A city's public-order department needs an outdoor security patrol robot for paved squares, station forecourts and park paths. Night staff are too few to walk every round, and fixed cameras leave blind corners. The robot must drive its rounds alone and show the control room what happens around it by day and night. It must also notice heat and smoke, speak to people, and be recognised from afar as an official vehicle.

It works among pedestrians, children included, and must stop before stairs and quay edges. Some rounds end in narrow passages. City mechanics will change batteries and electronic units with hand tools. The contract goes to tender, on price and on proof of the figures below.

The robot returns to the city's existing docks and carries the city's 10-inch information screen, which has a VESA 75 mount.

| Need | Target or limit |
|---|---|
| Yearly volume | 200 |
| Purchase price | at most €40,000 |
| Length × width × height | at most 1000 × 700 × 1400 mm |
| Mass | at most 125 kg |
| Circle needed to turn round | at most 1.2 m |
| Top speed | 2 m/s |
| Ramp; single kerb | 15°; 50 mm |
| Patrol on one charge | 8 h, at 200 W on average |
| Recharge | at most 2.5 h, above 5 °C |
| Camera view | all round, from at least 1.0 m up |
| Steady side push at head height without tipping | 200 N |
| Safety of people | emergency stop in reach on every side; contact at either end stops it safely at any speed |
| Weather | IP55, −20 to 60 °C |
| Dock | two contacts, 178 and 218 mm above ground; 55 V, 20 A, for 48 V batteries |

## Design

**What the square asks of the robot**

1. I design for 114 kg, which weighs 1118 N, or 280 N a wheel on four wheels. With 260 mm tyres, a 15° ramp needs 1118 × sin 15° × 0.13 / 4 = 9.4 N m at each wheel. A 50 mm kerb is hardest for the rear wheels; I estimate 28 N m at each, with the front pair pulling at a friction of 0.8.

2. Eight hours at 200 W take 1600 Wh. A 48 V, 40 Ah lithium iron phosphate pack holds 1920 Wh, and 90% of that lasts 8.6 hours. At the dock's 20 A it fills in 2 hours, before the taper at the end.

**Turning in a passage**

3. Four driven wheels steer by skidding, on a 450 mm wheelbase and a 500 mm track. The side push sets the track: under so tall a head, 400 mm would tip at 1118 × 0.2 / 1.115 = 201 N if rigid, and at about 176 N on the springs. 500 mm holds 1118 × 0.25 / 1.115 = 251 N rigid, or about 226 N if the springs still take 25 N; so thin a margin must be proved by a pull at head height. Steered front wheels at 35° lock would sweep a circle of about 2.4 m. Skid steering turns the robot on the spot in 1.04 m. The price is tyre scrub: for a 400 mm track I estimate 31 N m at the two hardest-loaded wheels on ordinary paving and 48 N m on the grippiest, and the wider one needs somewhat less. Spot turns are therefore short-time duty.

4. Each wheel has a 250 W servo motor with brake and encoder. That motor is 130 mm long, and only 120 mm lies between hub face and centreline, so straight gear motors do not fit end to end. A right-angle 25:1 reducer lets the motor stand upright.

| Wheel drive | Value |
|---|---|
| Needed: ramp / kerb / spot turn | 9.4 / 28 / 31 to 48 N m |
| Motor through reducer | 0.8 × 25 × 0.94 = 18.8 N m rated; 50 N m peak, held by the driver |
| Reducer | 40 N m, 64 N m briefly |
| 16 mm shaft end at peak | 62 MPa torsion, before the keyway's notch effect |
| Brake | 1.3 × 25 = 32.5 N m, against 9.4 on the ramp |
| Speed | 3750 rpm gives 2.0 m/s; motor limit 4000 |

5. Skid loads must not reach the reducer. The C45 wheel shaft runs in two 6204 bearings, 26 mm between centres, in an aluminium hub housing. With 280 N on the wheel and 0.8 of that sideways at the tread, the outer bearing takes about 2.4 kN. Its static rating is about 6.5 kN. The shaft is 30 mm thick from there to the wheel, and sees 67 MPa at its 20 mm bearing seat. Fatigue at its shoulder and keyway is still to be worked out.

**Keeping four tyres on uneven paving**

6. A rigid frame would lift one wheel, and its drive with it. Each wheel therefore hangs on its own steel arm, 200 mm long, with 36 mm of travel up and 14 down. The pivots lie low, 100 mm above ground, so a spot turn shifts less load between the wheels. The swing needs no motor: a coil-over damper, whose 12.8 N/mm spring is compressed 16 mm at ride height, carries 205 N.

7. The wheels stand 133 mm outside their dampers. On each side, that overhang twists the pivot bracket with 2 × 280 × 0.133 = 74 N m. Both arms share one channel of 7.94 mm plate, 96 mm long, which sees 74 MPa standing. Turns and kerbs add to that, so its peak stress and its welds' life must be calculated before release.

**A frame that a tender can afford**

8. The price aim decides the frame: welded S235 tube, 25.4 mm square, with laser-cut and folded plate, not machined aluminium. Bumper plates and skirts are each one design used twice. The battery sits in a tub between the wheels, with its underside 128 mm above ground.

9. It also decides the shells. Injection moulds for covers this large cannot be paid back by 200 sets a year. Vacuum-formed ABS needs one simple tool for each shape. Only the corner lenses and blue strut loops are moulded, since they are small and have fine ribs or hollow backs.

**Seeing the ground and the crowd**

10. The lidar must see people close by. On the head, looking 15° down from about 1.2 m, it would first meet the ground 4.5 m away. In an open gap between chassis and deck its window is 536 mm up, and that distance falls to 2 m. Four leaning struts carry the upper body, and each hides about 13° of the view.

11. Four cameras with 110° lenses, 1105 to 1123 mm up, cover the whole circle from about 1.1 m off the robot's middle. A thermal camera looks forward. The red and blue light bar tops the robot at 1270 mm. Two loudspeakers in the deck speak to people; whether the smoke sensor beside them notices smoke in the open is to be tested.

12. A distance sensor for each tyre looks 25° down and meets the ground 775 mm ahead of it. From 2 m/s, 0.15 s of delay uses 300 mm and braking at 5 m/s² uses 400 mm. That stops it 75 mm short of an edge on level, grippy paving; stops on wet stone and down ramps are not shown yet, and need a sum and a trial.

**Stopping for people**

13. An emergency stop button stands at each chassis corner. A steel tube under the cover takes the blow of a hand to the frame. All four act through a two-channel relay that removes motor torque, opens the contactor and closes the brakes. Rubber safety edges at both ends make the same stop.

**Rain from above, spray from below**

14. The chassis stays open below, so motors, drivers, battery, converters and boxes are each sealed by themselves. Deck, pyramid, neck and head form one gasketed room. One filter fan's 25 m³/h would let it warm by about 8 K. Two fans side by side move 50 m³/h, which leaves through a wide neck and eight filter vents, so 66 W warm the air by about 4 K.

15. Looms lie tied in two steel trays above the splash guards. Motor leads hang in loops beside the arms. Two routes cross the lidar gap: Ethernet inside the rear left strut, and 12 V with the brake release in a conduit beside the rear right one.

**Making**

- Frame, arms, struts: sawn tube, laser-cut and folded S235, turned bosses; welded and powder coated. Pivot holes are reamed through both legs together.
- Shafts, hubs, rims, lidar seat, camera rings: turned, then drilled or milled.
- Skirts, boxes, deck plate, mast: 5052 sheet, laser-cut. Folds need inside radii, and the skirts' corners are rolled.
- Covers, hatch, collar, pyramid, neck, head: vacuum formed, then trimmed or drilled. Their walls need draft.
- Gaskets: laser-cut foam, with no die to pay for.
- Charging strips: nickel-plated copper, 26 mm high, centred on the dock's contacts.
- Bought: motors, reducers, dampers, tyres, bearings, battery, drivers, computer, relays, lidar, cameras, screen, light bar and fasteners.

**Assembly and service**

1. Weld and coat the frame; build the four drive corners on the bench, pin them in with chosen shims, and bolt on the wheels.
2. Clamp the battery between foam pads; mount drivers and boxes; tie in the looms.
3. Fit top cover, skirts, end panels, safety edges, hatch and lidar.
4. Bolt on struts, deck and mast; fit deck cover, pyramid and head; plug in the head's leads through the rear service door.

An electronics box slides out behind its end panel after four floor screws. For the battery, the lidar comes off and the hatch is drawn out between the struts; four screws then free the lidar's bridge and the battery clamp. Dowels return the lidar to its place. Hand tools do for all this; lifting the 17.5 kg battery out through the lidar gap is to be tried.

**Check against the brief**

| Target | Verdict |
|---|---|
| Volume | met in the choice of processes: only lenses and strut loops need injection moulds |
| Price | not costed; steel frame, repeated pieces and formed shells serve it; a priced parts list, scanner included, must show at most €40,000 |
| Size | met: 900 × 691 × 1270 mm over the safety edges |
| Mass | not shown yet: a sum by assemblies gives about 114 kg without looms or the changes below, which leaves 11 kg for them; these are to be added up, and the robot to be weighed |
| Turning circle | met: 1.04 m; torque on the grippiest paving and motor heating to be tested |
| Speed, ramp | speed met above 5 °C: 2.0 m/s, but **missed in colder weather** with only 0.7 m/s, which the city must be asked about; ramp met: 9.4 of 18.8 N m |
| Kerb | torque suffices; to be tested |
| Patrol time, power | 8.6 h at 200 W, which the loads reach without the scanner; with it they pass 200 W, and 8 h allow 0.9 × 1920 / 8 = 216 W; the draw is to be tested with it running, and the battery's loss by frost and age to be allowed for |
| Recharge | probably met: 40 Ah / 20 A = 2 h, with 0.5 h left for the taper and the robot's own draw; to be timed |
| Camera view | met beyond 1.1 m from the robot's middle, with blind wedges nearer its corners, on which the buyer's answer is needed; lowest camera 1105 mm |
| Side push | not settled: 1118 × 0.25 / 1.115 = 251 N if rigid, about 226 N on the springs by estimate; the lean is to be calculated, then proved by a pull |
| Emergency stop | **missed for a standing adult**: one at each corner, but only 440 mm above ground, some 200 mm below hanging fingertips |
| Safe contact stop | **missed above 0.15 m/s** |
| IP55, −20 to 60 °C | to be tested; 60 °C probably missed in sun |
| Dock, screen | met: strips centred at 178 and 218 mm; VESA 75 |

The safety edges give only 10 mm. The robot drives faster than 0.15 m/s only while lidar and rangers report a clear way, and no part moves faster than that when it backs or turns on the spot. These limits are not safety rated. A safety-rated outdoor scanner at the front must slow the robot to 0.15 m/s before contact, and safe speed monitoring must hold every limit; this adds to the price. The front bay is full and must grow for the scanner, within 1000 mm of length and the 1.2 m circle; a layout must show this, and a data sheet that the scanner bears 60 °C.

The stop buttons must move up to the deck's edge, about 700 mm above ground, on brackets that take a blow to the deck plate, with leads through the struts; reach, and room for their cases above that plate, are to be tested there.

At 60 °C outside, the upper room reaches about 64 °C before any sun, and the recorder's limit is 70 °C. That leaves 6 K for the sun, which dark shells may well use up; paler shells, a sunshade or more air must be worked out, and a test must show whether it is enough. The stop before stairs needs a friction of 0.5, which ice does not give. Below 5 °C the robot therefore keeps to 0.7 m/s, which stops it in 105 + 500 = 605 mm at a friction of 0.05, and its rounds keep off slopes that lead to stairs or water.

The scanner and the raised stop buttons are not in the model below yet, and each holds up release.

design.py (build123d, millimetres) builds the pieces and their assembly, and ends with product, the parts list, where each made piece names the folder of its shop programs. Its other words: bodies: what moves as one, the first standing still; joins: how the copies of a body hold; joints: a tree, each at 0 in the pose drawn; stops: copies that meet at the end of a range; loops: pins that close a linkage; couples: gears, screws, belts and cables; rolls: how it runs on the floor; springs: their two ends; cables: drawn only; order: each copy with the way it comes from, and how far; show: about six seconds of the product at work; along: threaded on before the wire is fixed; yearly: how many are made in a year; spec: the ratings, loads, sizes and flows of such a product; drives: what moves each axis. Part 1 of 4:

FILE: design.py
"""Outdoor security patrol robot: four sprung, driven wheels under a skirt, a lidar gap, a pyramid body and a camera head.

+x is the rear, where the charging strips are; the robot drives toward -x.
"""
import math

from build123d import *


# Stock
# Washers: bore, outside, thickness
WASHERS = {"Large washer": (6.4, 18, 1.6), "Small washer": (4.3, 9, 0.8), "Deck washer": (8.4, 16, 1.6), "Sealing washer": (4.3, 9, 1), "Strip washer": (4.3, 12, 1),
           "Pivot shim": (16, 22, 1)}
LARGE_T, SMALL_T, DECK_WASHER_T, SEALING_T, STRIP_WASHER_T, SHIM_T = (size[2] for size in WASHERS.values())
WALL = 3  # formed ABS shells
THIN, SKIN, SHEET, PLATE, FLANGE_T, HEAVY, PAD_T = 1.52, 2.28, 3.04, 4.76, 6.35, 9.53, 19.05  # sheet and plate gauges
TUBE, TUBE_WALL, TUBE_R = 25.4, 2, 3  # square steel tube
THIN_BEND_R, BEND_R, PLATE_BEND_R = 2, 4, 5  # inside bend radii
EDGE_BREAK = 0.3  # cut edges of sheet and plate are broken by about so much, and drawn square
CLEAR = {3: 3.4, 4: 4.5, 5: 5.5, 6: 6.6, 8: 9}  # clearance holes, ISO 273 medium
CLINCH = {4: 5.4, 5: 6.4, 6: 8.7}  # holes for self-clinching nuts
FOAM_T, SEAM, SEAM_W = 3, 2, 5  # foam gaskets: free, as squeezed, and the width of a rim gasket
BAND_T, BAND_W, BAND_SQUEEZE = 6, 7.5, 2  # thicker foam rings, and how far one is squeezed edgewise between two shells
SLEEVE_HOLE = 8.2  # for M4 spacers
STANDOFF_D = 7.1  # self-clinching M4 standoffs
CORNERS = [(1, 1), (-1, 1), (-1, -1), (1, -1)]
SIDES = (1, -1)

# Axes
AXLE_X, AXLE_Z, WHEEL_Y = 225, 130, 250
ARM_L, ARM_DROP = 200, 30  # from the axle to the pivot; long, low arms shift little load in a turn on the spot
PIVOT_X, PIVOT_Z = AXLE_X - ARM_L, AXLE_Z - ARM_DROP
BUMP, DROOP = 10.6, 4.1  # arm swing: 36 up and 14 down at the wheel
RATIO, PEAK_TORQUE = 25, 50

# Frame
RAIL_TOP, CROSS_X, CROSS_HALF, TUB_Y = 385, 310, 319, 100
RAIL_Z, RAIL_Y, RAIL_HALF = RAIL_TOP - TUBE / 2, TUB_Y + TUBE / 2, CROSS_X - TUBE / 2
TUB_HALF, TUB_Z0, TUB_Z1 = 140, 110, 376
KEEL_HALF, KEEL_Z, WEB_X, WEB_NOTCH = 60, 78, 46, 6  # the tub's sides reach down to the pivots, and two webs tie them together
TRAY_Z, TRAY_H = 120, 54
BRACKET_W, BRACKET_HALF, BRACKET_UP, BRACKET_DOWN = 70, 48, 51, 18
BRACKET_T, BRACKET_BEND_R = 7.94, 10  # the open channel bears the overhang of both wheels of its side
POST_Y, FLOOR_Z = 134, 120
FLOOR_TOP = FLOOR_Z + PLATE
FLOOR_BACK, FLOOR_WAIST, FLOOR_WING, FLOOR_HALF = 292, 187, 366, 303
TOW_X, TOW_SLOT = 398, (56, 20)  # eye for a tow or lashing strap
# Each drop sensor sees the ground 775 ahead of its tyre; from 2 m/s, 0.15 s of delay and the brakes take 700
DROP_X, DROP_Y, DROP_Z, DROP_DIP, DROP_D = 398, 235, 281, 25, 12
DROP_W, DROP_KNEE, DROP_TIP, DROP_WINDOW = 24, 30, 12, (22, 16)
BOSS_D, BOSS_H = 19, 10
HATCH_BOSS_X, BRIDGE_BOSS_X, BRIDGE_DOWEL = 275, 35, (6, 45)
TAB_W, TAB_FOOT, TAB_LEG, TAB_HOLE = 20, 30, 26, 15.5
PAD_L, PAD_W, PAD_SHOULDER, STRUT_SCREW_Y, CABLE_WAY = 70, 32, 7, 23, 16
PAD_WAY = CABLE_WAY + 6  # room for a grommet
STOP_TUBE_D, STOP_TUBE_L = 50.8, 32
DUCT_W, DUCT_H, DUCT_Z = 64, 18, 314  # the cable trays
DUCT_Y, DUCT_HALF = POST_Y + TUBE / 2 + DUCT_W / 2, CROSS_X + TUBE / 2
LANES, LANE_PITCH, LOOM_D = 7, 5.5, 5  # leads side by side in a tray
TIE_X, TIE_W, TIE_T, TIE_SLOT = (105, 190, 275), 4.8, 1.3, (9, 3)
TIE_SPAN = LANES * LANE_PITCH + TIE_SLOT[1]

# Suspension and hub
PIVOT_D, BUSH_OD, BUSH_FLANGE_T, PIVOT_BOSS_D, PIVOT_BOSS_L = 16, 18, 1, 28, 49.6
EYE_UP, EYE_W, EYE_R, EYE_BORE, DAMPER_L = 62, 16, 10, 12, 150
EYE_Y = TUB_Y + TUBE  # the face that the sleeves of both damper eyes are clamped to
ARM_Y = EYE_Y + BOSS_H
HUB_FLANGE_D, HUB_FLANGE_T, HUB_D, HUB_L, HUB_PCD, HUB_FIT = 94, 15, 58, 58, 82, 0.04
HUB_Y = ARM_Y - HUB_FLANGE_T
SPIGOT_D, SPIGOT_H = 50, 3  # pilots of the 60 mm reducer and servo flange
BEARING_D, BEARING_OD, BEARING_W, HUB_SEAT, SPACER_L = 20, 47, 14, 6, 12  # 6204-2RS, with C3 clearance as both rings are pressed
BORE_GRIP, SHAFT_GRIP = 0.02, 0.01  # interference of the bearing rings: N7 in aluminium, k6
BEARINGS_END = HUB_SEAT + 2 * BEARING_W + SPACER_L
BORE_GROOVE_D, BORE_GROOVE_W, SHAFT_GROOVE_D, SHAFT_GROOVE_W = 49.5, 1.85, 19, 1.3  # DIN 472 47, DIN 471 20
SEAL_D, SEAL_W, SEAL_AT = 30, 7, 50.5
WHEEL_FLANGE_D, WHEEL_FLANGE_T, PILOT_D, PILOT_L, WHEEL_PCD = 70, 10, 30, 12, 54
DRIVE_D, SHAFT_L, KEY_W, KEY_L, KEY_DEEP, KEY_AT = 16, 154, 5, 25, 3, -137  # DIN 6885 A
TYRE_D, TYRE_W, BEAD_D, RIM_W = 260, 85, 100, 55  # 3.00-4
BEAD_GRIP = 2.2  # the beads are so much under size, and the tyre's air presses them on the flanges
RIM_FLANGE_D, RIM_FLANGE_T, RIM_BORE, INNER_WEB, OUTER_WEB, RIM_PCD = 122, 4, 90, 8, 4, 76
VALVE_R, VALVE_SLOT, VALVE_DEEP = 31, 10, 14  # the bent valve leaves room for a pump chuck 26 across
SHAFT_Y = WHEEL_Y - INNER_WEB
MOTOR_Y, MOTOR_UP, MOTOR_SQUARE, MOTOR_PCD = 50, 58, 60, 70

# Battery and boxes
BATTERY = (270, 190, 225)
BATTERY_FOAM, SQUEEZE = 6, 1.5  # the pads under and over the pack take up its tolerance and the frame's: each gives about so much
HANDLE_X, HANDLE_SPAN, HANDLE_H, HANDLE_D = 62, 130, 42, 8
BATTERY_Z = TRAY_Z + SHEET + BATTERY_FOAM - SQUEEZE
CLAMP_Z, CLAMP_W, CLAMP_Y, HAT_Y = BATTERY_Z + BATTERY[2] + BATTERY_FOAM - SQUEEZE, 100, 88, 126
DRIVER_Z, DRIVER_HOLES = 215, (140, 76)
BOX_W, BOX_H, MOUNT_H = 144, 166, 40  # each lid, and each whole box, passes the opening behind its end panel
CONTROL, POWER = 0, 1  # the shallow box leaves 50 behind the charging panel; the deep one stands at the front
BOX_X, LID_POST = (300, 276), (75, 130)
BOX_Z = FLOOR_TOP + MOUNT_H + BOX_H / 2
LID_HOLES = (114, 136)
MOUNT_X, MOUNT_Y = (320, 360), 50
ENTRY_X, ENTRY_SLOT, ENTRY_SCREWS, ENTRY_PITCH, ENTRY_ROWS, ENTRY_WAYS = 357, (104, 24, 4), 118, 5.5, 12, 18
FUSE_AT, FUSE_CUTOUT, FUSE_SCREWS = (-12, 14), (28, 50, 3), 68
DIN_W, DIN_BASE, DIN_H, DIN_T = 35, 27, 7.5, 1  # top-hat rail TH 35-7.5, EN 60715
DIN_AT, DIN_L, DIN_SCREWS, DIN_GAP, DIN_BARB = (2.5, 4), 130, 80, 2.5, 0.5
# Modules in their order along the rail: width, height, depth
DIN_ROW = [("End clamp", 6, 48, 33), ("Terminal block", 72, 48, 45), ("Edge relay", 22.5, 100, 120), ("Safety relay", 22.5, 100, 120), ("End clamp", 6, 48, 33)]
DIN_SPOTS = [(DIN_AT[0] + (sum(m[1] for m in DIN_ROW[:k]) - sum(m[1] for m in DIN_ROW[k + 1:])) / 2, DIN_AT[1]) for k in range(len(DIN_ROW))]
SINK, SINK_BASE, SINK_FINS, SINK_HOLES = (100, 160, 26), 6, 10, (60, 132)
# Units on the box backs, the bumper plates and the mast: centre, turn, body length, width, height
POWER_UNITS = {"Contactor": ((-21, -49), 0, 50, 50, 50), "Precharge relay": ((-20, 53), 0, 36, 44, 30)}
DIN_UNITS = {name: (at, 0, *size) for (name, *size), at in zip(DIN_ROW[1:-1], DIN_SPOTS[1:-1])}
COMPUTER = ((0, 0), 90, 116, 96, 38)
FLOOR_UNIT_X, FLOOR_UNIT_Y = 372, 104
FLOOR_UNITS = {name: ((sx * FLOOR_UNIT_X, sy * FLOOR_UNIT_Y), 0, 74, 56, height)
               for (name, height), (sx, sy) in zip((("Converter 12 V", 32), ("Release battery", 44), ("Converter 24 V", 32), ("Charge diode", 24)), CORNERS)}
MAST_UNITS = {name: ((across, 50), 90, length, width, 66) for name, across, length, width in (
    ("Router", -72, 76, 22), ("Ethernet switch", -40, 90, 36), ("Video recorder", 2, 90, 42), ("Power distributor", 42, 90, 32), ("Audio amplifier", 72, 76, 22))}
EAR, EAR_T = 10, 3
PCB_T, BOARD, BOARD_AT, BOARD_HOLES, BOARD_POST = 1.6, (80, 120), (0, -20), (70, 110), 45
BOARD_PLUGS = {"CAN right": (-22, 12), "CAN left": (0, 12), "CAN battery": (22, 12), "Sonar right": (-22, -2), "Sonar left": (0, -2),
               "Supply": (-18, -50), "Lamps right": (6, -50), "Lamps left": (21, -50), "Dock right": (-29, 45), "Dock left": (-29, 34), "Stops": (-27, 23)}

# Skirt
SIDE_Y, END_X, KINK_Y, WING, CORNER_R, KINK_R = 330, 431, 147, 12, 40, 30
CORNER_X = END_X - (SIDE_Y - KINK_Y) * math.tan(math.radians(WING))
SKIRT_Z0, SKIRT_Z1, SKIRT_END_Y = 120, 378, 77
SKIRT_SCREW_X, SKIRT_SCREW_Z = RAIL_HALF - TAB_HOLE, 367
EDGE_Z, EDGE_H, EDGE_T, EDGE_FROM, EDGE_SCREWS = FLOOR_TOP + TAB_HOLE, 36, 19, 380, (58, 136)
LAMP_Z, LAMP_H, LAMP_SIDE, LAMP_WING, LAMP_SLANT, LAMP_LEAN = 313, 26, 104, 140, 18, 0.5
LENS_T, LENS_EAR, LENS_PLAY, LENS_DRAFT = 2.2, 12, 0.3, 0.5
LAMP_BOARD, LAMP_AT, LAMP_BACK, LAMP_FLOOR, LAMP_PLUG = (70, 22), (72, 82), 12, 1.5, 20
SONAR_D, SONAR_AT, SONAR_Z, FRONT_SONAR_Z = 20, 55, 240, 352  # the front pair reaches in over the power box
GUARD_Z, GUARD_Y, GUARD_HALF, GUARD_LIP = 308, 149, 355, 25
CLIP_X, CLIP_H, GUARD_CLIP_Y, RAIL_CLIP_Y = (-240, 0, 240), 6, 286, (-130, 0, 130)
PANEL_W, PANEL_Z0, PANEL_T, PANEL_SCREW_Y, PANEL_SCREW_Z = 184, 160, 4, 85, (180, 358)
STRIP_L, STRIP_H, STRIP_Z, STRIP_SCREWS, STRIP_SINK = 100, 26, (178, 218), 70, 9
BEACON_D, BEACON_Y, BEACON_Z, SOCKET_D, SOCKET_Z = 12, 22, 312, 20, 266

# Top cover and hatch
COVER_Z, COVER_H, COVER_R, DRAFT = 380, 20, 10, 3
ARCH_H, ARCH_FOOT, ARCH_TOP, ARCH_R = 20, 255, 140, 200
HATCH_L, HATCH_W, HATCH_R, HATCH_GAP, BRIM, STEP_H, STEP_SLOPE = 570, 410, 45, 5, 20, 16, 30
WELL_H, WELL_R = 30, 12
WELL_Z = RAIL_TOP + BOSS_H + WALL
HATCH_Z = WELL_Z + SEAM
MOUND = (490, 335, 74, 66, 51, 20, 8)  # length, width, height, slopes, corner and edge radii
RIB, RIB_AT, RIB_TURN, RIB_FALL = (236, 78, 66, 20, 20, 12, 6), 166, 33, 10
COVER_OPENING, COAMING = (480, 320, 20), (512, 352, 8, 20, 20, 24, 5)  # the opening's raised rim keeps water out
HATCH_GASKET, HATCH_SLEEVE = (535, 375, 33), 10
HATCH_HOLE = 13  # cover and hatch float under washers and strut gaskets as they grow in the sun
STOP_X, STOP_Y = CROSS_X + (TUBE + STOP_TUBE_D) / 2, 284
STOP_HOLE, STOP_NOTCH, STOP_OVER_NOTCH = 22.3, 3.2, 24.1  # IEC 60947-5-1
LOCK_X, LOCK_Y, LOCK_D = (352, 384), 78, 19  # key switches
LOCK_FLATS, LOCK_PLAY = 17, 0.3
CONDUIT_D, CONDUIT_FOOT, CONDUIT_TOP, CONDUIT_HOLE = 20, (336, 158), (110, 0), 20.5
SEAT_Z = HATCH_Z + STEP_H + MOUND[2] - WALL
SEAT_D, SEAT_H, SEAT_PILOT, SEAT_PCD, BRIDGE_W, BRIDGE_Y = 136, 12, 126, 115, 124, 68
LIDAR_D, LIDAR_H, LIDAR_PINS, LIDAR_DOWEL, LIDAR_LEAD, LIDAR_WAY = 103, 72, 88.9, (4, 20), 24, 16
SEAT_STEP, SEAT_WAY = WALL + SEAM, SEAT_PILOT + 2

# Struts
STRUT_Y, STRUT_TURN, LEAN, KNEE_Z = 217, 40, 30, 480
STRUT_Z = RAIL_TOP + PAD_T
FOOT_FLANGE, TOP_FLANGE = (88, 50), (78, 40)
LOOP_W, LOOP_FRONT, LOOP_BACK, LOOP_TIP, LOOP_SLOT, LOOP_R = 78, 20, 11, 8, 33, 9
LOOP_WALL, LOOP_DRAFT, LOOP_SCREWS, LOOP_ACCESS = 2.5, 3, (60, 150), 9

# Deck, collar and pyramid: length, width, height, slopes, corner and edge radii
DECK_Z, DECK, DECK_R, DECK_BEVEL = 658, (566, 410, 80), 54, 37
DECK_POST, DECK_POSTS = 60, (380, 240)
DECK_TOP = DECK_Z + DECK[2] - WALL - DECK_POST
DECK_PLATE, DECK_OPENING = (556, 400, 49), (330, 244, 20)
STRUT_RISE = DECK_TOP - PLATE - HEAVY - KNEE_Z
SPEAKER_X, SPEAKER_HOLES, SMOKE_AT, MIC_AT = 172, 63, (0, 156), (-240, 0)
RELEASE_AT = (245, 0)  # the key is in reach of a hand that pushes the deck
FANS_AT, FAN, FAN_FLANGE, FAN_HOLES = [(57, -140), (-57, -140)], (84, 84, 4), 108, 96
COLLAR = (444, 300, 38, 3, 3, 36, 6)  # it reaches up into the pyramid
COLLAR_TOP = DECK_Z + DECK[2] + COLLAR[2]
COLLAR_FOAM, COLLAR_BAND, COLLAR_SQUEEZE, LEDGE_IN = 10, 12, 3, 10  # a foam ring between the collar's rim and a ledge in the pyramid
LEDGE_Z = COLLAR_TOP + COLLAR_FOAM - COLLAR_SQUEEZE
PYRAMID_Z, PYRAMID = 771, (480, 336, 194, 23, 18, 20, 8)  # its rim, like the head shell's, is cut square: a rolled-in one would lock on the tool
PYRAMID_TOP = PYRAMID_Z + PYRAMID[2]
DOOR_Z, DOOR_H, DOOR_W, DOOR_LAP, DOOR_SCREW_IN = 100, 178, (284, 176), 22, 11
DOOR_FOAM, DOOR_SEAM, DOOR_GASKET_IN = 5, 3, 2  # the door's gasket: free, as squeezed, and how far it lies inside the door's edge
SCREEN_Z, SCREEN = 122, (256, 156, 12)
SCREEN_HOLES, SCREEN_LEAD, SCREEN_GASKET = (75, 75), 30, 110  # VESA 75
MAST_W, MAST_X, MAST_DEEP, MAST_FEET, MAST_SLOT, MAST_SLOT_AT = 188, 46, 44, 72, (130, 28), -48
MAST_H = PYRAMID_TOP - WALL - DECK_TOP
PILLAR_X, PILLAR_Y, PILLAR_D, PILLAR_HOLE, PYRAMID_SCREW_Y = 70, 46, 18, 19, 18

# Neck and head
HEAD_Z, NECK = 1048, (266, 138, 81, 3, 3, 16, 6)
HEAD_TRAY, HEAD = (409, 319, 18, 3, 3, 22, 8), (426, 336, 128, 5, 4, 30, 18)  # the shell laps down over the tray
SHELL_Z, CARRIER_Z = HEAD_Z + 6, HEAD_Z + WALL
TRAY_TOP = HEAD_Z + HEAD_TRAY[2]
HEAD_SCREW_Z, HEAD_SCREW_AT, HEAD_HOLE, HEAD_STANDOFF, HEAD_TAB = 1074, (42, 60), 5, 14, 24  # two screws on each end and each side
BAR_X, BAR_FEET, BAR, BAR_FOOT_H, TOP_Z = -25, 95, (100, 310), 15, 1270
BAR_FLUTES, BAR_FLUTE_PITCH = 11, 21
BAR_SHOE, BAR_POSTS, BAR_POST_D = (70, 20, 3), 54, 12
BAR_STUD_L = 16
PLINTH_H = 25
PLINTH = (140, 270, PLINTH_H, 35, 35, 30, 6)
NECK_WAY, CARRIER_WAY, VENT_D, VENTS_APART = 110, 100, 50, ((80, 212), (240, 200))  # ways for leads and cooling air
CARRIER_X, CARRIER_Y, CAMERA_TAB, LENS_D, CAMERA_HOLES = 184, 141.5, 56, 28, 56
# Cameras: the way each looks, its place along that wall, its height. The two at the front
CAMERAS = [(0, 0, 1123), (180, 0, 1123), (90, -122, 1105), (270, 122, 1105), (180, 90, 1105)]
HOODED = 2  # the first two sit in hoods, close behind their windows, to see as wide as the others
PORT_D, RING_D, RING_H, RING_BORE, GLASS_D, GLASS_T, HOOD_D, HOOD_L = 40, 72, 6, 32, 38, 2, 78, 18
NIGHT_LAMP_AT, NIGHT_LAMP_D, NIGHT_LAMP_HOLE = 27, 10, 10.2  # an infrared lamp on each side of a camera's window
PROBE_AT, PROBE_D = (0, -88, 1102), 16

UP = (Align.CENTER, Align.CENTER, Align.MIN)
DOWN = (Align.CENTER, Align.CENTER, Align.MAX)


def sin(degrees):
    return math.sin(math.radians(degrees))


def cos(degrees):
    return math.cos(math.radians(degrees))


def tan(degrees):
    return math.tan(math.radians(degrees))


def grid(across, along, centre=(0, 0)):
    return [(centre[0] + sx * across / 2, centre[1] + sy * along / 2) for sx, sy in CORNERS]


def circle_of(diameter, count, start=45):
    return [(diameter / 2 * cos(start + 360 * k / count), diameter / 2 * sin(start + 360 * k / count)) for k in range(count)]


def holes(spots, diameter, depth=40, plane=Plane.XY, blind=False):
    """Holes square to a plane: that deep to both sides of it or, if blind, into it."""
    with Locations(*[plane.location * Pos(*spot) for spot in spots]):
        Cylinder(diameter / 2, depth if blind else 2 * depth, align=DOWN if blind else Align.CENTER, mode=Mode.SUBTRACT)


def disc(diameter, z0, z1, mode=Mode.ADD, at=(0, 0)):
    with Locations((*at, z0)):
        Cylinder(diameter / 2, z1 - z0, align=UP, mode=mode)


def block(length, width, z0, z1, mode=Mode.ADD, at=(0, 0)):
    with Locations((*at, z0)):
        Box(length, width, z1 - z0, align=UP, mode=mode)


def turned(profile):
    """A half section (radius, z) revolved about z."""
    with BuildPart() as piece:
        with BuildSketch(Plane.XZ):
            Polygon(*profile, align=None)
        revolve(axis=Axis.Z)
    return piece.part


def folded(path, thickness, radii):
    """Section of bent sheet: path follows one face, the metal lies to its left, radii are the inside ones."""
    points = [Vector(*p) for p in path]
    ways = [(b - a).normalized() for a, b in zip(points, points[1:])]
    left = [Vector(-w.Y, w.X) for w in ways]
    other = [p + (a + b) * thickness / (1 + a.dot(b)) for p, a, b in zip(points, [left[0], *left], [*left, left[-1]])]
    with BuildSketch() as section:
        Polygon(*points, *other[::-1], align=None)
        for k, radius in enumerate(radii, 1):
            outer, inner = (points[k], other[k]) if ways[k - 1].cross(ways[k]).Z > 0 else (other[k], points[k])
            fillet(section.vertices().sort_by_distance(inner)[0], radius)
            fillet(section.vertices().sort_by_distance(outer)[0], radius + thickness)
    return section.sketch


def upstand(turn, reach, along, width, height, lead=4, lean=0):
    """A flange of 3 mm sheet folded up from z = 0, its outer face at reach from the middle; lean tips it inward."""
    section = folded([(reach - SHEET - BEND_R - lead, 0), (reach, 0), (reach - height * tan(lean), height)], SHEET, [BEND_R])
    extrude(Rot(0, 0, turn) * Pos(0, along, 0) * (Plane.XZ * section), width / 2, both=True)


def foam_ring(length, width, radius, band=SEAM_W, thickness=FOAM_T):
    with BuildPart() as gasket:
        with BuildSketch():
            RectangleRounded(length, width, radius)
            offset(amount=-band, mode=Mode.SUBTRACT)
        extrude(amount=thickness)
    return gasket.part


def slot(length, width, z0, z1, at, turn=0):
    with BuildSketch(Plane.XY.offset(z0), mode=Mode.PRIVATE) as outline:
        with Locations(at):
            SlotOverall(length, width, rotation=turn)
    extrude(outline.sketch, z1 - z0, mode=Mode.SUBTRACT)


def pan(length, width, depth):
    """A tray with four folded walls that reach into the corners."""
    bend = SHEET + BEND_R
    with BuildPart() as tray:
        block(length - 2 * bend, width - 2 * bend, 0, SHEET)
        for turn in (0, 180):
            upstand(turn, length / 2, 0, width - 2 * bend - 4, depth)
            upstand(turn + 90, width / 2, 0, length - 2 * bend - 4, depth)
        for side in SIDES:
            block(length - 2 * SHEET - 1, SHEET, bend + 3, depth, at=(0, side * (width - SHEET) / 2))
            block(SHEET, width - 2 * SHEET - 1, bend + 3, depth, at=(side * (length - SHEET) / 2, 0))
    return tray.part


def frustum(length, width, height, slope_x, slope_y, corner, edge, inset=0, below=0):
    """A drafted block with round corners and top edge; inset moves every face in, below carries it on under z = 0."""
    with BuildPart() as body:
        for view, size, slope, mode in ((Plane.XZ, length, slope_x, Mode.ADD), (Plane.YZ, width, slope_y, Mode.INTERSECT)):
            flank = [(size / 2 - z * tan(slope) - inset / cos(slope), z) for z in (-below, height - inset)]
            with BuildSketch(view):
                Polygon(*flank, *[(-x, z) for x, z in flank[::-1]], align=None)
            extrude(amount=length + width, both=True, mode=mode)
        fillet([e for e in body.edges() if e.bounding_box().size.Z > 1], corner - inset)
        if edge:
            fillet(body.edges().group_by(Axis.Z)[-1], edge - inset)
    return body.part


def wall_of(shape, turn, along, z):
    """A plane on the sloping wall of a frustum, looking outward."""
    half, slope = (shape[1] / 2, shape[4]) if turn % 180 else (shape[0] / 2, shape[3])
    return Plane(Rot(0, 0, turn) * Plane((half - z * tan(slope), along, z), x_dir=(0, 1, 0), z_dir=(cos(slope), 0, sin(slope))).location)


def facing(origin, way):
    """An upright plane that looks along a level direction."""
    return Plane(origin, x_dir=(-way[1], way[0], 0), z_dir=(way[0], way[1], 0))


def wing(sx, sy, along, z):
    """A plane on the swept end of the skirt, so far from the corner."""
    return facing((sx * (CORNER_X + along * sin(WING)), sy * (SIDE_Y - along * cos(WING)), z), (sx * cos(WING), sy * sin(WING)))


def strut_place(sx, sy):
    return Pos(sx * CROSS_X, sy * STRUT_Y, 0) * Rot(0, 0, math.degrees(math.atan2(sy * sin(STRUT_TURN), sx * cos(STRUT_TURN))))


def plan(inset=0):
    """The chassis seen from above."""
    with BuildSketch() as outline:
        Polygon(*[p for s in SIDES for p in ((s * CORNER_X, -s * SIDE_Y), (s * END_X, -s * KINK_Y), (s * END_X, s * KINK_Y), (s * CORNER_X, s * SIDE_Y))], align=None)
        fillet([v for v in outline.vertices() if abs(v.Y) > KINK_Y + 1], CORNER_R)
        fillet([v for v in outline.vertices() if abs(v.Y) < KINK_Y + 1], KINK_R)
        if inset:
            offset(amount=-inset)
    return outline.sketch


def two_flats(play=0):
    """Section of a key switch, or of its hole; the flats take the key's torque."""
    with BuildSketch() as section:
        Circle((LOCK_D + play) / 2)
        Rectangle(LOCK_FLATS + play, 2 * LOCK_D, mode=Mode.INTERSECT)
    return section.sketch


def ears(unit):
    (u, v), turn, length = unit[:3]
    return [(u + s * (length + EAR) / 2 * cos(turn), v + s * (length + EAR) / 2 * sin(turn)) for s in SIDES]


# ---------------------------------------------------------------- welded frame


def square_tube(z0, z1, start_mitre=0, end_mitre=0):
    with BuildPart() as tube:
        with BuildSketch(Plane.XY.offset(z0 - TUBE)):
            RectangleRounded(TUBE, TUBE, TUBE_R)
            RectangleRounded(TUBE - 2 * TUBE_WALL, TUBE - 2 * TUBE_WALL, TUBE_R - TUBE_WALL, mode=Mode.SUBTRACT)
        extrude(amount=z1 - z0 + 2 * TUBE)
        split(bisect_by=Plane((0, 0, z0), z_dir=(-sin(start_mitre), 0, cos(start_mitre))), keep=Keep.TOP)
        split(bisect_by=Plane((0, 0, z1), z_dir=(-sin(end_mitre), 0, cos(end_mitre))), keep=Keep.BOTTOM)
    return tube.part


def make_long_rail():
    with BuildPart() as rail:
        add(square_tube(-RAIL_HALF, RAIL_HALF))
        holes([(0, 0)], BRIDGE_DOWEL[0], plane=Plane.YZ)
    return rail.part


def make_cross_rail():
    with BuildPart() as rail:
        add(square_tube(-CROSS_HALF, CROSS_HALF))
        holes([(0, s * STRUT_Y) for s in SIDES], CABLE_WAY, plane=Plane.XZ)  # cable ways into the struts
    return rail.part


def make_frame_post():
    return square_tube(0, RAIL_TOP - TUBE - FLOOR_TOP)


def make_tub_side():
    half = [(KEEL_HALF, KEEL_Z), (TUB_HALF, TUB_Z0), (TUB_HALF, TUB_Z1)]
    with BuildPart() as side:
        with BuildSketch() as outline:
            with Locations((0, -AXLE_Z)):
                Polygon(*half, *[(-x, z) for x, z in half[::-1]], align=None)
            fillet(outline.vertices(), 8)
        extrude(amount=SHEET)
        holes([(s * PIVOT_X, -ARM_DROP) for s in SIDES], 12.5)
        holes(grid(*DRIVER_HOLES, (0, DRIVER_Z - AXLE_Z)), 3)
    return side.part


def make_tub_web():
    """Its upper corners clear the tray's welds."""
    y, high = TUB_Y - SHEET, TRAY_Z - KEEL_Z - WEB_NOTCH
    half = [(y, -high), (y, -WEB_NOTCH), (y - WEB_NOTCH, 0)]
    with BuildPart() as web:
        with BuildSketch():
            Polygon(*half, *[(-u, z) for u, z in half[::-1]], align=None)
        extrude(amount=SHEET)
    return web.part


def make_battery_tray():
    half = TUB_HALF
    with BuildPart() as tray:
        extrude(Plane.XZ * folded([(-half, TRAY_H), (-half, 0), (half, 0), (half, TRAY_H)], SHEET, [BEND_R] * 2), TUB_Y - SHEET, both=True)
        holes(grid(220, 150), 8)  # drains
    return tray.part


def make_pivot_bracket():
    path = [(BRACKET_W, -BRACKET_DOWN), (BRACKET_W, BRACKET_UP), (0, BRACKET_UP), (0, -BRACKET_DOWN)]
    with BuildPart() as bracket:
        extrude(Plane.YZ * folded(path, BRACKET_T, [BRACKET_BEND_R] * 2), BRACKET_HALF, both=True)
        holes([(s * PIVOT_X, 0) for s in SIDES], PIVOT_D, 2 * BRACKET_W, Plane.XZ)  # reamed in line for the ISO 7379 shoulder
    return bracket.part


MOUNT_SPOTS = [(x, s * MOUNT_Y) for x in MOUNT_X for s in SIDES]


def make_bumper_plate():
    """Floor of an end bay; its wings pass behind the tyres to carry the skirt."""
    half = [(FLOOR_BACK, FLOOR_WAIST), (FLOOR_WING, FLOOR_WAIST), (FLOOR_WING, FLOOR_HALF), (END_X, FLOOR_HALF)]
    with BuildPart() as plate:
        with BuildSketch() as outline:
            Polygon(*half, *[(x, -y) for x, y in half[::-1]], align=None)
            fillet([v for v in outline.vertices() if v.X < END_X - 1], 5)
            add(plan(SKIN + 1), mode=Mode.INTERSECT)
        extrude(amount=PLATE)
        holes(MOUNT_SPOTS, CLEAR[6])
        holes([(CROSS_X, s * POST_Y) for s in SIDES], 8)  # the posts drain here
        holes([spot for unit in FLOOR_UNITS.values() for spot in ears(unit) if spot[0] > 0], 4)
        slot(*TOW_SLOT, 0, PLATE, (TOW_X, 0), 90)
    return plate.part


PAD_STEP = COVER_Z + COVER_H - WALL - RAIL_TOP


def make_strut_pad():
    """Its shoulder carries the cover, right under the strut's gasket."""
    with BuildPart() as pad:
        for grow, height in ((2 * PAD_SHOULDER, PAD_STEP), (0, PAD_T)):
            with BuildSketch():
                SlotOverall(PAD_L + grow, PAD_W + grow, rotation=90)
            extrude(amount=height)
        holes([(0, 0)], PAD_WAY)
        holes([(0, s * STRUT_SCREW_Y) for s in SIDES], 8)
    return pad.part


def make_damper_lug():
    top = RAIL_TOP - 6 - (AXLE_Z + EYE_UP + DAMPER_L)
    with BuildPart() as lug:
        with BuildSketch() as outline:
            Polygon((-12, -12), (12, -12), (26, top), (-26, top), align=None)
            fillet(outline.vertices().group_by(Axis.Y)[0], 10)
            fillet(outline.vertices().group_by(Axis.Y)[-1], 3)
        extrude(amount=HEAVY)
        holes([(0, 0)], 8)
    return lug.part


def tapped_boss(m):
    return turned([(m / 2, 0), (BOSS_D / 2, 0), (BOSS_D / 2, BOSS_H - 0.5), (BOSS_D / 2 - 0.5, BOSS_H), (m / 2, BOSS_H)])


def make_weld_boss():
    return tapped_boss(6)


def make_eye_boss():
    return tapped_boss(8)


def make_stop_support():
    """It stands round a stop button under the cover, and takes the blow to the cross rail."""
    return tube(STOP_TUBE_D - 2 * TUBE_WALL, STOP_TUBE_D, 0, STOP_TUBE_L)


def make_drop_bracket():
    """It stands on the bumper plate; its top, bent forward, has the sensor's seat on z = 0."""
    leg = DROP_Z - DROP_KNEE * cos(DROP_DIP) - FLOOR_TOP
    path = [(DROP_TIP, 0), (-DROP_KNEE, 0), (-DROP_KNEE - leg * cos(DROP_DIP), leg * sin(DROP_DIP))]
    with BuildPart() as bracket:
        extrude(Plane.YZ * folded(path, PLATE, [PLATE_BEND_R]), DROP_W / 2, both=True)
        holes([(0, 0)], DROP_D + 0.4, 6)
    return bracket.part


TIE_SPOTS = [(s * x, 0) for s in SIDES for x in TIE_X]


def make_cable_tray():
    """A channel from post to post, over the splash guard; its tie slots also drain it."""
    half = DUCT_W / 2
    with BuildPart() as tray:
        extrude(Plane.YZ * folded([(-half, DUCT_H), (-half, 0), (half, 0), (half, DUCT_H)], THIN, [THIN_BEND_R] * 2), DUCT_HALF, both=True)
        for x, _ in TIE_SPOTS:
            for side in SIDES:
                slot(*TIE_SLOT, 0, THIN, (x, side * TIE_SPAN / 2))
    return tray.part


def make_skirt_tab():
    """The skirt lies on z = 0."""
    with BuildPart() as tab:
        section = folded([(TAB_LEG - TAB_HOLE, 0), (-TAB_HOLE, 0), (-TAB_HOLE, -TAB_FOOT)], PLATE, [PLATE_BEND_R])
        extrude(Plane.YZ * section, TAB_W / 2, both=True)
        holes([(0, 0)], 5, 6)
    return tab.part


# ---------------------------------------------------------------- swing arm, hub and wheel


def make_arm_plate():
    with BuildPart() as arm:
        with BuildSketch() as outline:
            big, small, ear = HUB_FLANGE_D / 2 + 4, PIVOT_BOSS_D / 2 + 8, EYE_R + 2
            for turn, reach, radius in ((-math.degrees(math.atan2(ARM_DROP, ARM_L)), math.hypot(ARM_L, ARM_DROP), small), (90, EYE_UP, ear)):
                lean = math.degrees(math.asin((big - radius) / reach))
                flank = [(big * sin(lean), big * cos(lean)), (reach + radius * sin(lean), radius * cos(lean))]
                with Locations(Rot(0, 0, turn)):
                    Polygon(*[(x, -y) for x, y in flank], *flank[::-1], align=None)
                with Locations((reach * cos(turn), reach * sin(turn))):
                    Circle(radius)
            Circle(big)
        extrude(amount=HEAVY)
        holes([(0, 0)], HUB_D)
        chamfer(arm.edges().filter_by(GeomType.CIRCLE).filter_by(lambda e: abs(e.radius - HUB_D / 2) < 0.1), 0.5)
        holes([(ARM_L, -ARM_DROP)], PIVOT_BOSS_D + 0.2)
        holes(circle_of(HUB_PCD, 4), CLEAR[6])
        holes([(0, EYE_UP)], CLEAR[8])  # places the eye boss for welding
    return arm.part


def sleeve(bore, outside, length, lead=0.5):
    r, big = bore / 2, outside / 2
    return [(r + lead, 0), (big - lead, 0), (big, lead), (big, length - lead), (big - lead, length), (r + lead, length), (r, length - lead), (r, lead)]


def make_pivot_boss():
    return turned(sleeve(BUSH_OD, PIVOT_BOSS_D, PIVOT_BOSS_L))


def make_bearing_spacer():
    return turned(sleeve(BEARING_D + 0.2, BEARING_D + 6, SPACER_L, 0.3))


def make_hub_housing():
    flange, barrel, bore = HUB_FLANGE_D / 2, (HUB_D - HUB_FIT) / 2, (BEARING_OD - BORE_GRIP) / 2
    with BuildPart() as hub:
        add(turned([(SPIGOT_D / 2 + 0.5, 0), (flange - 0.5, 0), (flange, 0.5), (flange, HUB_FLANGE_T - 0.5), (flange - 0.5, HUB_FLANGE_T), (barrel, HUB_FLANGE_T),
                    (barrel, HUB_L - 1), (barrel - 1, HUB_L), (bore + 0.4, HUB_L), (bore, HUB_L - 1), (bore, HUB_SEAT), (bore - 3, HUB_SEAT),
                    (bore - 3, SPIGOT_H), (SPIGOT_D / 2, SPIGOT_H), (SPIGOT_D / 2, 0.5)]))
        disc(BORE_GROOVE_D, BEARINGS_END, BEARINGS_END + BORE_GROOVE_W, Mode.SUBTRACT)
        holes(circle_of(HUB_PCD, 4), CLEAR[6], HUB_FLANGE_T + 1)
    return hub.part


SHOULDER = HUB_Y + BEARINGS_END - SHAFT_Y  # stations on the wheel shaft, from its wheel face
SHAFT_GROOVE = HUB_Y + HUB_SEAT - SHAFT_Y
SEAT_END, LAND_END = SHAFT_GROOVE - 5, SHOULDER + 3


def make_wheel_shaft():
    drive, seat, land, flange, pilot = (DRIVE_D - 0.02) / 2, (BEARING_D + SHAFT_GRIP) / 2, SEAL_D / 2, WHEEL_FLANGE_D / 2, (PILOT_D - 0.06) / 2
    with BuildPart() as shaft:
        add(turned([(0, -SHAFT_L), (drive - 1, -SHAFT_L), (drive, 1 - SHAFT_L), (drive, SEAT_END), (seat - 0.6, SEAT_END), (seat, SEAT_END + 1.5), (seat, SHOULDER),
                    (seat + 3, SHOULDER), (seat + 3, LAND_END - 2), (land, LAND_END + 1), (land, -WHEEL_FLANGE_T), (flange - 0.5, -WHEEL_FLANGE_T), (flange, 0.5 - WHEEL_FLANGE_T),
                    (flange, -0.5), (flange - 0.5, 0), (pilot, 0), (pilot, PILOT_L - 1), (pilot - 1, PILOT_L), (0, PILOT_L)]))
        add(turned([(SHAFT_GROOVE_D / 2, SHAFT_GROOVE), (seat + 1, SHAFT_GROOVE), (seat + 1, SHAFT_GROOVE - SHAFT_GROOVE_W), (SHAFT_GROOVE_D / 2, SHAFT_GROOVE - SHAFT_GROOVE_W)]), mode=Mode.SUBTRACT)
        with BuildSketch(Plane((0, DRIVE_D / 2 - KEY_DEEP, KEY_AT), x_dir=(0, 0, 1), z_dir=(0, 1, 0))):
            SlotOverall(KEY_L, KEY_W)
        extrude(amount=KEY_W, mode=Mode.SUBTRACT)
        holes(circle_of(WHEEL_PCD, 4), 8, WHEEL_FLANGE_T + 1)
    return shaft.part


RIM_SCREWS = circle_of(RIM_PCD, 3, 60)


def rim_half(web):
    """Half of the split rim for the 3.00-4 tyre, from the split at z = 0."""
    bead, flange, inside, lip = BEAD_D / 2, RIM_FLANGE_D / 2, RIM_BORE / 2, RIM_W / 2
    top = lip + RIM_FLANGE_T
    with BuildPart() as rim:
        add(turned([(PILOT_D / 2 + 0.5, 0), (bead - 1, 0), (bead, 1), (bead, lip), (flange - 1, lip), (flange, lip + 1), (flange, top - 1), (flange - 1, top),
                    (inside + 2, top), (inside, top - 2), (inside, web), (PILOT_D / 2 + 0.5, web), (PILOT_D / 2, web - 0.5), (PILOT_D / 2, 0.5)]))
        holes(circle_of(WHEEL_PCD, 4), CLEAR[8])
    return rim.part


def make_inner_rim():
    with BuildPart() as rim:
        add(rim_half(INNER_WEB))
        holes([(x, -y) for x, y in RIM_SCREWS], 5)
    return rim.part


def make_outer_rim():
    with BuildPart() as rim:
        add(rim_half(OUTER_WEB))
        holes(RIM_SCREWS, CLEAR[5])
        slot(BEAD_D - 2 * VALVE_R + VALVE_SLOT, VALVE_SLOT, 0, VALVE_DEEP, (BEAD_D / 2, 0))  # for the valve
    return rim.part


# ---------------------------------------------------------------- battery and electronics boxes


def hat(crown_y, rise, length):
    """Hat section across the long rails, its feet on z = 0; a negative rise hangs it between them."""
    path = [(-HAT_Y, 0), (-crown_y, 0), (-crown_y, rise), (crown_y, rise), (crown_y, 0), (HAT_Y, 0)]
    with BuildPart() as piece:
        extrude(Plane.YZ * folded(path, SHEET, [BEND_R] * 4), length / 2, both=True)
        holes(grid(2 * BRIDGE_BOSS_X, 2 * RAIL_Y), CLEAR[6], 5)
    return piece.part


BRIDGE_DOWELS, LIDAR_DOWELS = ([(0, s * y) for s in SIDES] for y in (RAIL_Y, LIDAR_PINS / 2))
DOWEL_PLAY = 0.03


def make_battery_clamp():
    with BuildPart() as clamp:
        add(hat(CLAMP_Y, CLAMP_Z - RAIL_TOP - BOSS_H, CLAMP_W))
        holes(BRIDGE_DOWELS, BRIDGE_DOWEL[0] + 1, 5)
    return clamp.part


def make_lidar_bridge():
    with BuildPart() as bridge:
        add(hat(BRIDGE_Y - SHEET, SEAT_Z - RAIL_TOP - BOSS_H - 2 * SHEET, BRIDGE_W))
        holes([(0, 0)], 70, 100)
        holes(circle_of(SEAT_PCD, 4), CLINCH[5], 100)
        for (d, _), (first, second) in ((BRIDGE_DOWEL, BRIDGE_DOWELS), (LIDAR_DOWEL, LIDAR_DOWELS)):  # a hole and a slot for each pair of dowels
            holes([first], d + DOWEL_PLAY, 100)
            slot(d + 2, d + 0.1, -1, 100, second, 90)
    return bridge.part


def make_battery_pad():
    with BuildPart() as pad:
        with BuildSketch():
            RectangleRounded(CLAMP_W - 10, 2 * CLAMP_Y - 20, 5)
        extrude(amount=BATTERY_FOAM)
    return pad.part


BOX_DEEP = [post + SHEET - SEAM for post in LID_POST]
BOX_ROOF = [Plane((0, BOX_H / 2, ENTRY_X - x), x_dir=(1, 0, 0), z_dir=(0, 1, 0)) for x in BOX_X]
BOX_FLOOR = Plane((0, SHEET - BOX_H / 2, 0), x_dir=(-1, 0, 0), z_dir=(0, 1, 0))
ENTRY_SPOTS = [(s * ENTRY_SCREWS / 2, 0) for s in SIDES]
BOARD_SPOTS = grid(*BOARD_HOLES[::-1], BOARD_AT)
FUSE_SPOTS = [(FUSE_AT[0], FUSE_AT[1] + s * FUSE_SCREWS / 2) for s in SIDES]
DIN_HOLES = [(DIN_AT[0] + s * DIN_SCREWS / 2, DIN_AT[1]) for s in SIDES]


def electronics_box(which):
    """Floor, back and roof in one piece; the back lies on z = 0."""
    path = [(-BOX_H / 2, BOX_DEEP[which]), (-BOX_H / 2, 0), (BOX_H / 2, 0), (BOX_H / 2, BOX_DEEP[which])]
    with BuildPart() as box:
        extrude(Plane.YZ * folded(path, SHEET, [BEND_R] * 2), BOX_W / 2, both=True)
        holes(grid(*LID_HOLES), CLINCH[4], 5)
        holes([(y, x - BOX_X[which]) for x, y in MOUNT_SPOTS], CLINCH[6], 5, BOX_FLOOR)
        holes(ENTRY_SPOTS, CLINCH[4], 5, BOX_ROOF[which])
        with BuildSketch(BOX_ROOF[which]):
            RectangleRounded(*ENTRY_SLOT)
        extrude(amount=-5, mode=Mode.SUBTRACT)
    return box.part


def make_power_box():
    with BuildPart() as box:
        add(electronics_box(POWER))
        holes([*DIN_HOLES, *[spot for unit in POWER_UNITS.values() for spot in ears(unit)]], CLINCH[4], 5)
    return box.part


def make_control_box():
    with BuildPart() as box:
        add(electronics_box(CONTROL))
        holes([*ears(COMPUTER), *grid(*SINK_HOLES)], CLEAR[4], 5)
        holes(BOARD_SPOTS, 3, 5)
    return box.part


def box_side(which):
    """It fills one end of a box, and is welded tight all round."""
    with BuildPart() as side:
        with BuildSketch() as outline:
            with Locations((0, (BOX_DEEP[which] + SHEET) / 2)):
                Rectangle(BOX_H - 2 * SHEET, BOX_DEEP[which] - SHEET)
            fillet(outline.vertices().group_by(Axis.Y)[0], BEND_R)
        extrude(amount=SHEET)
    return side.part


def make_control_box_side():
    return box_side(CONTROL)


def make_power_box_side():
    return box_side(POWER)


def make_box_lid():
    with BuildPart() as lid:
        with BuildSketch():
            RectangleRounded(BOX_W + 4, BOX_H + 4, 5)
        extrude(amount=SHEET)
        holes(grid(*LID_HOLES), CLEAR[4])
    return lid.part


def make_power_box_lid():
    with BuildPart() as lid:
        add(make_box_lid())
        holes(FUSE_SPOTS, CLINCH[4])
        with BuildSketch():
            with Locations(FUSE_AT):
                RectangleRounded(*FUSE_CUTOUT)
        extrude(amount=SHEET, mode=Mode.SUBTRACT)
    return lid.part


def make_lid_gasket():
    with BuildPart() as gasket:
        with BuildSketch():
            RectangleRounded(BOX_W + 4, BOX_H + 4, 5)
            RectangleRounded(BOX_W - 12, BOX_H - 12, 2, mode=Mode.SUBTRACT)
        extrude(amount=FOAM_T)
    return gasket.part


def make_chassis_board():
    with BuildPart() as board:
        with BuildSketch():
            RectangleRounded(*BOARD, 3)
        extrude(amount=PCB_T)
        holes(grid(*BOARD_HOLES), 3.2)
    return board.part


# ---------------------------------------------------------------- skirt, lamps and charging panel


def lamp_window(sx, play=0, end_play=0):
    """The wrap-round window of a corner lamp on the +y side, with its slanted inner end."""
    low, high = LAMP_Z + play, LAMP_Z + LAMP_H - play
    with BuildPart() as window:
        end = CORNER_X - LAMP_SIDE + end_play
        with BuildSketch(Plane.XZ.offset(CORNER_R - SIDE_Y)):
            Polygon(*[(sx * x, z) for x, z in ((end, low), (CORNER_X + 30, low), (CORNER_X + 30, high), (end + LAMP_LEAN, high))][::sx], align=None)
        extrude(amount=CORNER_R + 10, dir=(0, 1, 0))
        with BuildSketch(wing(sx, 1, 0, 0)):
            Polygon(*[(-sx * u, z) for u, z in ((20, low), (LAMP_WING - end_play, low), (LAMP_WING - LAMP_SLANT - end_play, high), (20, high))], align=None)
        extrude(amount=10, both=True)
    return window.part


def drop_port(sx):
    """Where a drop sensor's beam leaves the skirt on the +y side."""
    along = (SIDE_Y - DROP_Y) / cos(WING)
    return wing(sx, 1, along, DROP_Z - (CORNER_X + along * sin(WING) - DROP_X) * tan(DROP_DIP))


def make_skirt():
    """One half of the skirt; the other is the same piece turned round."""
    half = [(END_X, SKIRT_END_Y), (END_X, KINK_Y), (CORNER_X, SIDE_Y)]
    section = folded([*half, *[(-x, y) for x, y in half[::-1]]], SKIN, [r - SKIN for r in (KINK_R, CORNER_R, CORNER_R, KINK_R)])
    with BuildPart() as skirt:
        extrude(Pos(0, 0, SKIRT_Z0) * section, SKIRT_Z1 - SKIRT_Z0, dir=(0, 0, 1))
        for sx in SIDES:
            add(lamp_window(sx), mode=Mode.SUBTRACT)
            holes([(0, 0)], CLEAR[5], 5, facing((sx * SKIRT_SCREW_X, SIDE_Y, SKIRT_SCREW_Z), (0, 1)))
            holes([(0, 0)], SONAR_D + 0.2, 5, wing(sx, 1, SONAR_AT, SONAR_Z))
            with BuildSketch(drop_port(sx)):
                SlotOverall(*DROP_WINDOW, rotation=90)  # the drop sensor looks out here
            extrude(amount=5, both=True, mode=Mode.SUBTRACT)
            holes([(0, z) for z in PANEL_SCREW_Z], CLINCH[4], 5, facing((sx * END_X, PANEL_SCREW_Y, 0), (sx, 0)))
            for along in EDGE_SCREWS:
                holes([(0, 0)], CLEAR[5], 5, wing(sx, 1, along, EDGE_Z))
    return skirt.part


def make_splash_guard():
    """A shelf over two tyres: it keeps their spray from lamps and stop buttons, and stiffens the skirt."""
    outer, bend = SIDE_Y - SKIN, SKIN + BEND_R
    with BuildPart() as guard:
        with BuildSketch(Plane.XY.offset(-SKIN)):
            add(plan(SKIN + 1.5))
            with Locations((0, (GUARD_Y + outer) / 2)):
                Rectangle(2 * END_X, outer - GUARD_Y - 2 * bend - 8, mode=Mode.INTERSECT)
        extrude(amount=SKIN)
        section = folded([(outer, -GUARD_LIP), (outer, 0), (GUARD_Y, 0), (GUARD_Y, -GUARD_LIP)], SKIN, [BEND_R] * 2)
        extrude(Plane.YZ * section, GUARD_HALF, both=True)
    return guard.part


def lamp_seats(sx, sy):
    """The faces of the two lamp boards behind a corner lens, looking out at it."""
    z, back = LAMP_Z + LENS_PLAY + LAMP_FLOOR + LAMP_BOARD[1] / 2, -SKIN - LAMP_BACK
    return [facing((sx * (CORNER_X - LAMP_AT[0]), sy * SIDE_Y, z), (0, sy)).offset(back), wing(sx, sy, LAMP_AT[1], z).offset(back)]

def make_corner_lens_a():
    """Moulded along z: a flange behind the skirt, a pane that fills the window, and two slotted ribs for each board."""
    low, high, end, rib = LAMP_Z + LENS_PLAY, LAMP_H + 7, LAMP_BOARD[0] / 2 + 0.2, 2
    with BuildPart() as lens:
        with BuildSketch(Plane.XY.offset(low)):
            add(plan(SKIN))
            add(plan(SKIN + LENS_T), mode=Mode.SUBTRACT)
            with Locations((CORNER_X - LAMP_SIDE - LENS_EAR, SIDE_Y - LAMP_WING - LENS_EAR)):
                Rectangle(200, 200, align=Align.MIN, mode=Mode.INTERSECT)
        extrude(amount=high, taper=LENS_DRAFT)
        pane = extrude(Pos(0, 0, low) * plan(), LAMP_H, taper=LENS_DRAFT, mode=Mode.PRIVATE) & lamp_window(1, LENS_PLAY, 3)
        add(pane - extrude(Pos(0, 0, low) * plan(SKIN + 1), high, mode=Mode.PRIVATE))
        for seat in lamp_seats(1, 1):
            floor = Plane((seat.origin.X, seat.origin.Y, low), x_dir=-seat.x_dir)
            for side in SIDES:
                slot = [(end - rib, -PCB_T - 0.1), (end, -PCB_T - 0.1), (end, 0.1), (end - rib, 0.1)]
                around = [(end - rib, rib), (end, rib), (end, LAMP_BACK - 1), (end + rib, LAMP_BACK - 1), (end + rib, -PCB_T - rib), (end - rib, -PCB_T - rib)]
                for points, height in ((around + slot, LAMP_FLOOR + 7), (around, LAMP_FLOOR)):
                    with BuildSketch(floor):
                        Polygon(*[(side * x, y) for x, y in points][::-side], align=None)
                    extrude(amount=height, dir=(0, 0, 1), taper=LENS_DRAFT)
    return lens.part


def make_corner_lens_b():
    with BuildPart() as lens:
        mirror(make_corner_lens_a(), about=Plane.YZ)
    return lens.part


def make_lamp_board():
    with BuildPart() as board:
        with BuildSketch():
            RectangleRounded(*LAMP_BOARD, 2)
        extrude(amount=PCB_T)
    return board.part


PANEL_SCREWS = [(s * PANEL_SCREW_Y, z) for z in PANEL_SCREW_Z for s in SIDES]
STRIP_SPOTS = [(s * STRIP_SCREWS / 2, z) for z in STRIP_Z for s in SIDES]
FRONT_SONARS = [(s * 2 * BEACON_Y, FRONT_SONAR_Z) for s in SIDES]


def end_panel():
    with BuildPart() as panel:
        with BuildSketch():
            with Locations((0, (PANEL_Z0 + SKIRT_Z1) / 2)):
                RectangleRounded(PANEL_W, SKIRT_Z1 - PANEL_Z0, 5)
        extrude(amount=PANEL_T)
        holes(PANEL_SCREWS, CLEAR[4])
    return panel.part


def make_charging_panel():
    with BuildPart() as panel:
        add(end_panel())
        holes(STRIP_SPOTS, SLEEVE_HOLE)
        holes([(s * BEACON_Y, BEACON_Z) for s in SIDES], BEACON_D + 0.2)
        holes([(0, SOCKET_Z)], SOCKET_D + 0.2)
    return panel.part


def make_front_panel():
    with BuildPart() as panel:
        add(end_panel())
        holes(FRONT_SONARS, SONAR_D + 0.2)
    return panel.part


def make_charging_strip():
    with BuildPart() as strip:
        with BuildSketch():
            RectangleRounded(STRIP_L, STRIP_H, 4)
        extrude(amount=PLATE)
        with Locations(*[(s * STRIP_SCREWS / 2, 0, PLATE) for s in SIDES]):
            CounterSinkHole(CLEAR[4] / 2, STRIP_SINK / 2, counter_sink_angle=90)  # ISO 10642 M4
    return strip.part


# ---------------------------------------------------------------- top cover, hatch and lidar seat


def cover_body(inset=0, below=0):
    top, floor, grow = COVER_H - inset, WELL_Z - COVER_Z - inset, HATCH_GAP + inset * tan(22.5)
    with BuildPart() as well:  # the hatch lies in it
        with BuildSketch(Plane.XY.offset(floor + WELL_H)):
            RectangleRounded(HATCH_L + 2 * (grow + WELL_H), HATCH_W + 2 * (grow + WELL_H), HATCH_R + grow + WELL_H)
        extrude(amount=-WELL_H, taper=45)
        fillet(well.edges().group_by(Axis.Z)[0], WELL_R + inset)
    with BuildPart() as body:
        extrude(Pos(0, 0, -below) * plan(inset - below * tan(DRAFT)), COVER_H + ARCH_H + below + 5, taper=DRAFT)
        with BuildSketch(Plane.XZ) as arch:
            crown = [(END_X + 20, -below - 5), (END_X + 20, top), (ARCH_FOOT, top), (ARCH_TOP, top + ARCH_H)]
            Polygon(*crown, *[(-x, z) for x, z in crown[::-1]], align=None)
            fillet([v for v in arch.vertices() if abs(v.X) < END_X], ARCH_R)
        extrude(amount=SIDE_Y + 20, both=True, mode=Mode.INTERSECT)
        fillet([e for e in body.edges() if e.bounding_box().min.Z > top - 1 and e.bounding_box().size.Y < SIDE_Y], COVER_R - inset)
        add(well.part, mode=Mode.SUBTRACT)
        add(Pos(0, 0, WELL_Z - COVER_Z) * frustum(*COAMING, inset, inset + 1))
    return body.part


HATCH_SCREWS = grid(2 * HATCH_BOSS_X, 2 * RAIL_Y)
STOP_SPOTS, LOCK_SPOTS = grid(2 * STOP_X, 2 * STOP_Y), [(x, LOCK_Y) for x in LOCK_X]
COVER_HOLES = {STOP_HOLE: STOP_SPOTS, CONDUIT_HOLE: [CONDUIT_FOOT]}
NOTCH_AT = STOP_OVER_NOTCH - (STOP_HOLE + STOP_NOTCH) / 2  # from the middle of a stop button to that of its notch's round end
STOP_NOTCHES = [((x, y), (x, y + math.copysign(NOTCH_AT, y))) for x, y in STOP_SPOTS]


def cover_openings():
    with BuildSketch() as openings:
        RectangleRounded(*COVER_OPENING)
        with Locations(*[strut_place(*corner) for corner in CORNERS]):
            SlotOverall(PAD_L + 3, PAD_W + 3, rotation=90)
    return openings.sketch


def make_top_cover():
    with BuildPart() as cover:
        add(cover_body())
        add(cover_body(WALL, 1), mode=Mode.SUBTRACT)
        extrude(cover_openings(), 2 * COVER_H + 5, mode=Mode.SUBTRACT)
        holes(HATCH_SCREWS, HATCH_HOLE)
        for diameter, spots in COVER_HOLES.items():
            holes(spots, diameter)
        for (x, y), (_, end) in STOP_NOTCHES:
            slot(NOTCH_AT + STOP_NOTCH, STOP_NOTCH, 0, COVER_H, (x, (y + end) / 2), 90)
        for at in LOCK_SPOTS:
            extrude(Pos(*at) * two_flats(LOCK_PLAY), COVER_H, mode=Mode.SUBTRACT)
    return cover.part


def hatch_body(inset=0):
    """Step, mound and the four ribs that run from the lidar to the struts."""
    less, top = BRIM + inset / cos(STEP_SLOPE), STEP_H - inset
    rib = Pos(RIB_AT, 0, 0) * Rot(0, RIB_FALL, 0) * frustum(*RIB, inset, 10)
    mound = frustum(*MOUND, inset, inset + 1)
    with BuildPart() as body:
        for turn in (RIB_TURN, -RIB_TURN, 180 + RIB_TURN, 180 - RIB_TURN):
            add(Rot(0, 0, turn) * rib)
        split(bisect_by=Plane.XY.offset(top - 2), keep=Keep.TOP)
        add(Pos(0, 0, STEP_H) * mound)
        with BuildSketch():
            RectangleRounded(HATCH_L - 2 * less, HATCH_W - 2 * less, HATCH_R + 5 - less)
        extrude(amount=top, taper=STEP_SLOPE)
    return body.part


def make_hatch():
    with BuildPart() as hatch:
        with BuildSketch():
            RectangleRounded(HATCH_L, HATCH_W, HATCH_R)
        extrude(amount=WALL)
        add(hatch_body())
        add(hatch_body(WALL), mode=Mode.SUBTRACT)
        holes([(0, 0)], SEAT_WAY, 120)
        holes(HATCH_SCREWS, HATCH_HOLE, 5)
    return hatch.part


def make_hatch_gasket():
    return foam_ring(*HATCH_GASKET)


def make_seat_gasket():
    with BuildPart() as gasket:
        disc(SEAT_D + 2, 0, FOAM_T)
        holes([(0, 0)], SEAT_PILOT + 1)
    return gasket.part


def make_lidar_seat():
    pilot, rim, step = SEAT_PILOT / 2, SEAT_D / 2, SEAT_STEP
    with BuildPart() as seat:
        add(turned([(0, 0), (pilot - 0.5, 0), (pilot, 0.5), (pilot, step), (rim, step), (rim, SEAT_H - 3), (rim - 3, SEAT_H), (0, SEAT_H)]))
        holes(circle_of(SEAT_PCD, 4), CLEAR[5])
        holes([(0, 0)], CLEAR[6])
        holes(LIDAR_DOWELS, LIDAR_DOWEL[0])
        holes([(LIDAR_LEAD, 0)], LIDAR_WAY)
    return seat.part


# ---------------------------------------------------------------- struts and deck

LEG_L = STRUT_RISE / cos(LEAN)
STRUT_HEAD = Pos(-STRUT_RISE * tan(LEAN), 0, KNEE_Z + STRUT_RISE)
LOOP_SEAT, LOOP_PILOT = LOOP_SLOT / 2 + LOOP_WALL + (LOOP_BACK + 3) * tan(LOOP_DRAFT), 3.3


def strut_flange(size, hole, thickness):
    with BuildPart() as flange:
        with BuildSketch():
            SlotOverall(*size, rotation=90)
            Circle(CABLE_WAY / 2, mode=Mode.SUBTRACT)
        extrude(amount=thickness)
        holes([(0, s * STRUT_SCREW_Y) for s in SIDES], hole)
    return flange.part


def make_strut_foot_flange():
    return strut_flange(FOOT_FLANGE, CLEAR[8], FLANGE_T)


def make_strut_top_flange():
    return strut_flange(TOP_FLANGE, 8, HEAVY)


def make_strut_gasket():
    """Under the foot flange it closes the gap round the pad, and holds the cover down on the pad's shoulder."""
    with BuildPart() as gasket:
        with BuildSketch():
            SlotOverall(*FOOT_FLANGE, rotation=90)
            offset(amount=-BAND_W, mode=Mode.SUBTRACT)
        extrude(amount=BAND_T)
    return gasket.part


FOOT_L = KNEE_Z - STRUT_Z - FLANGE_T
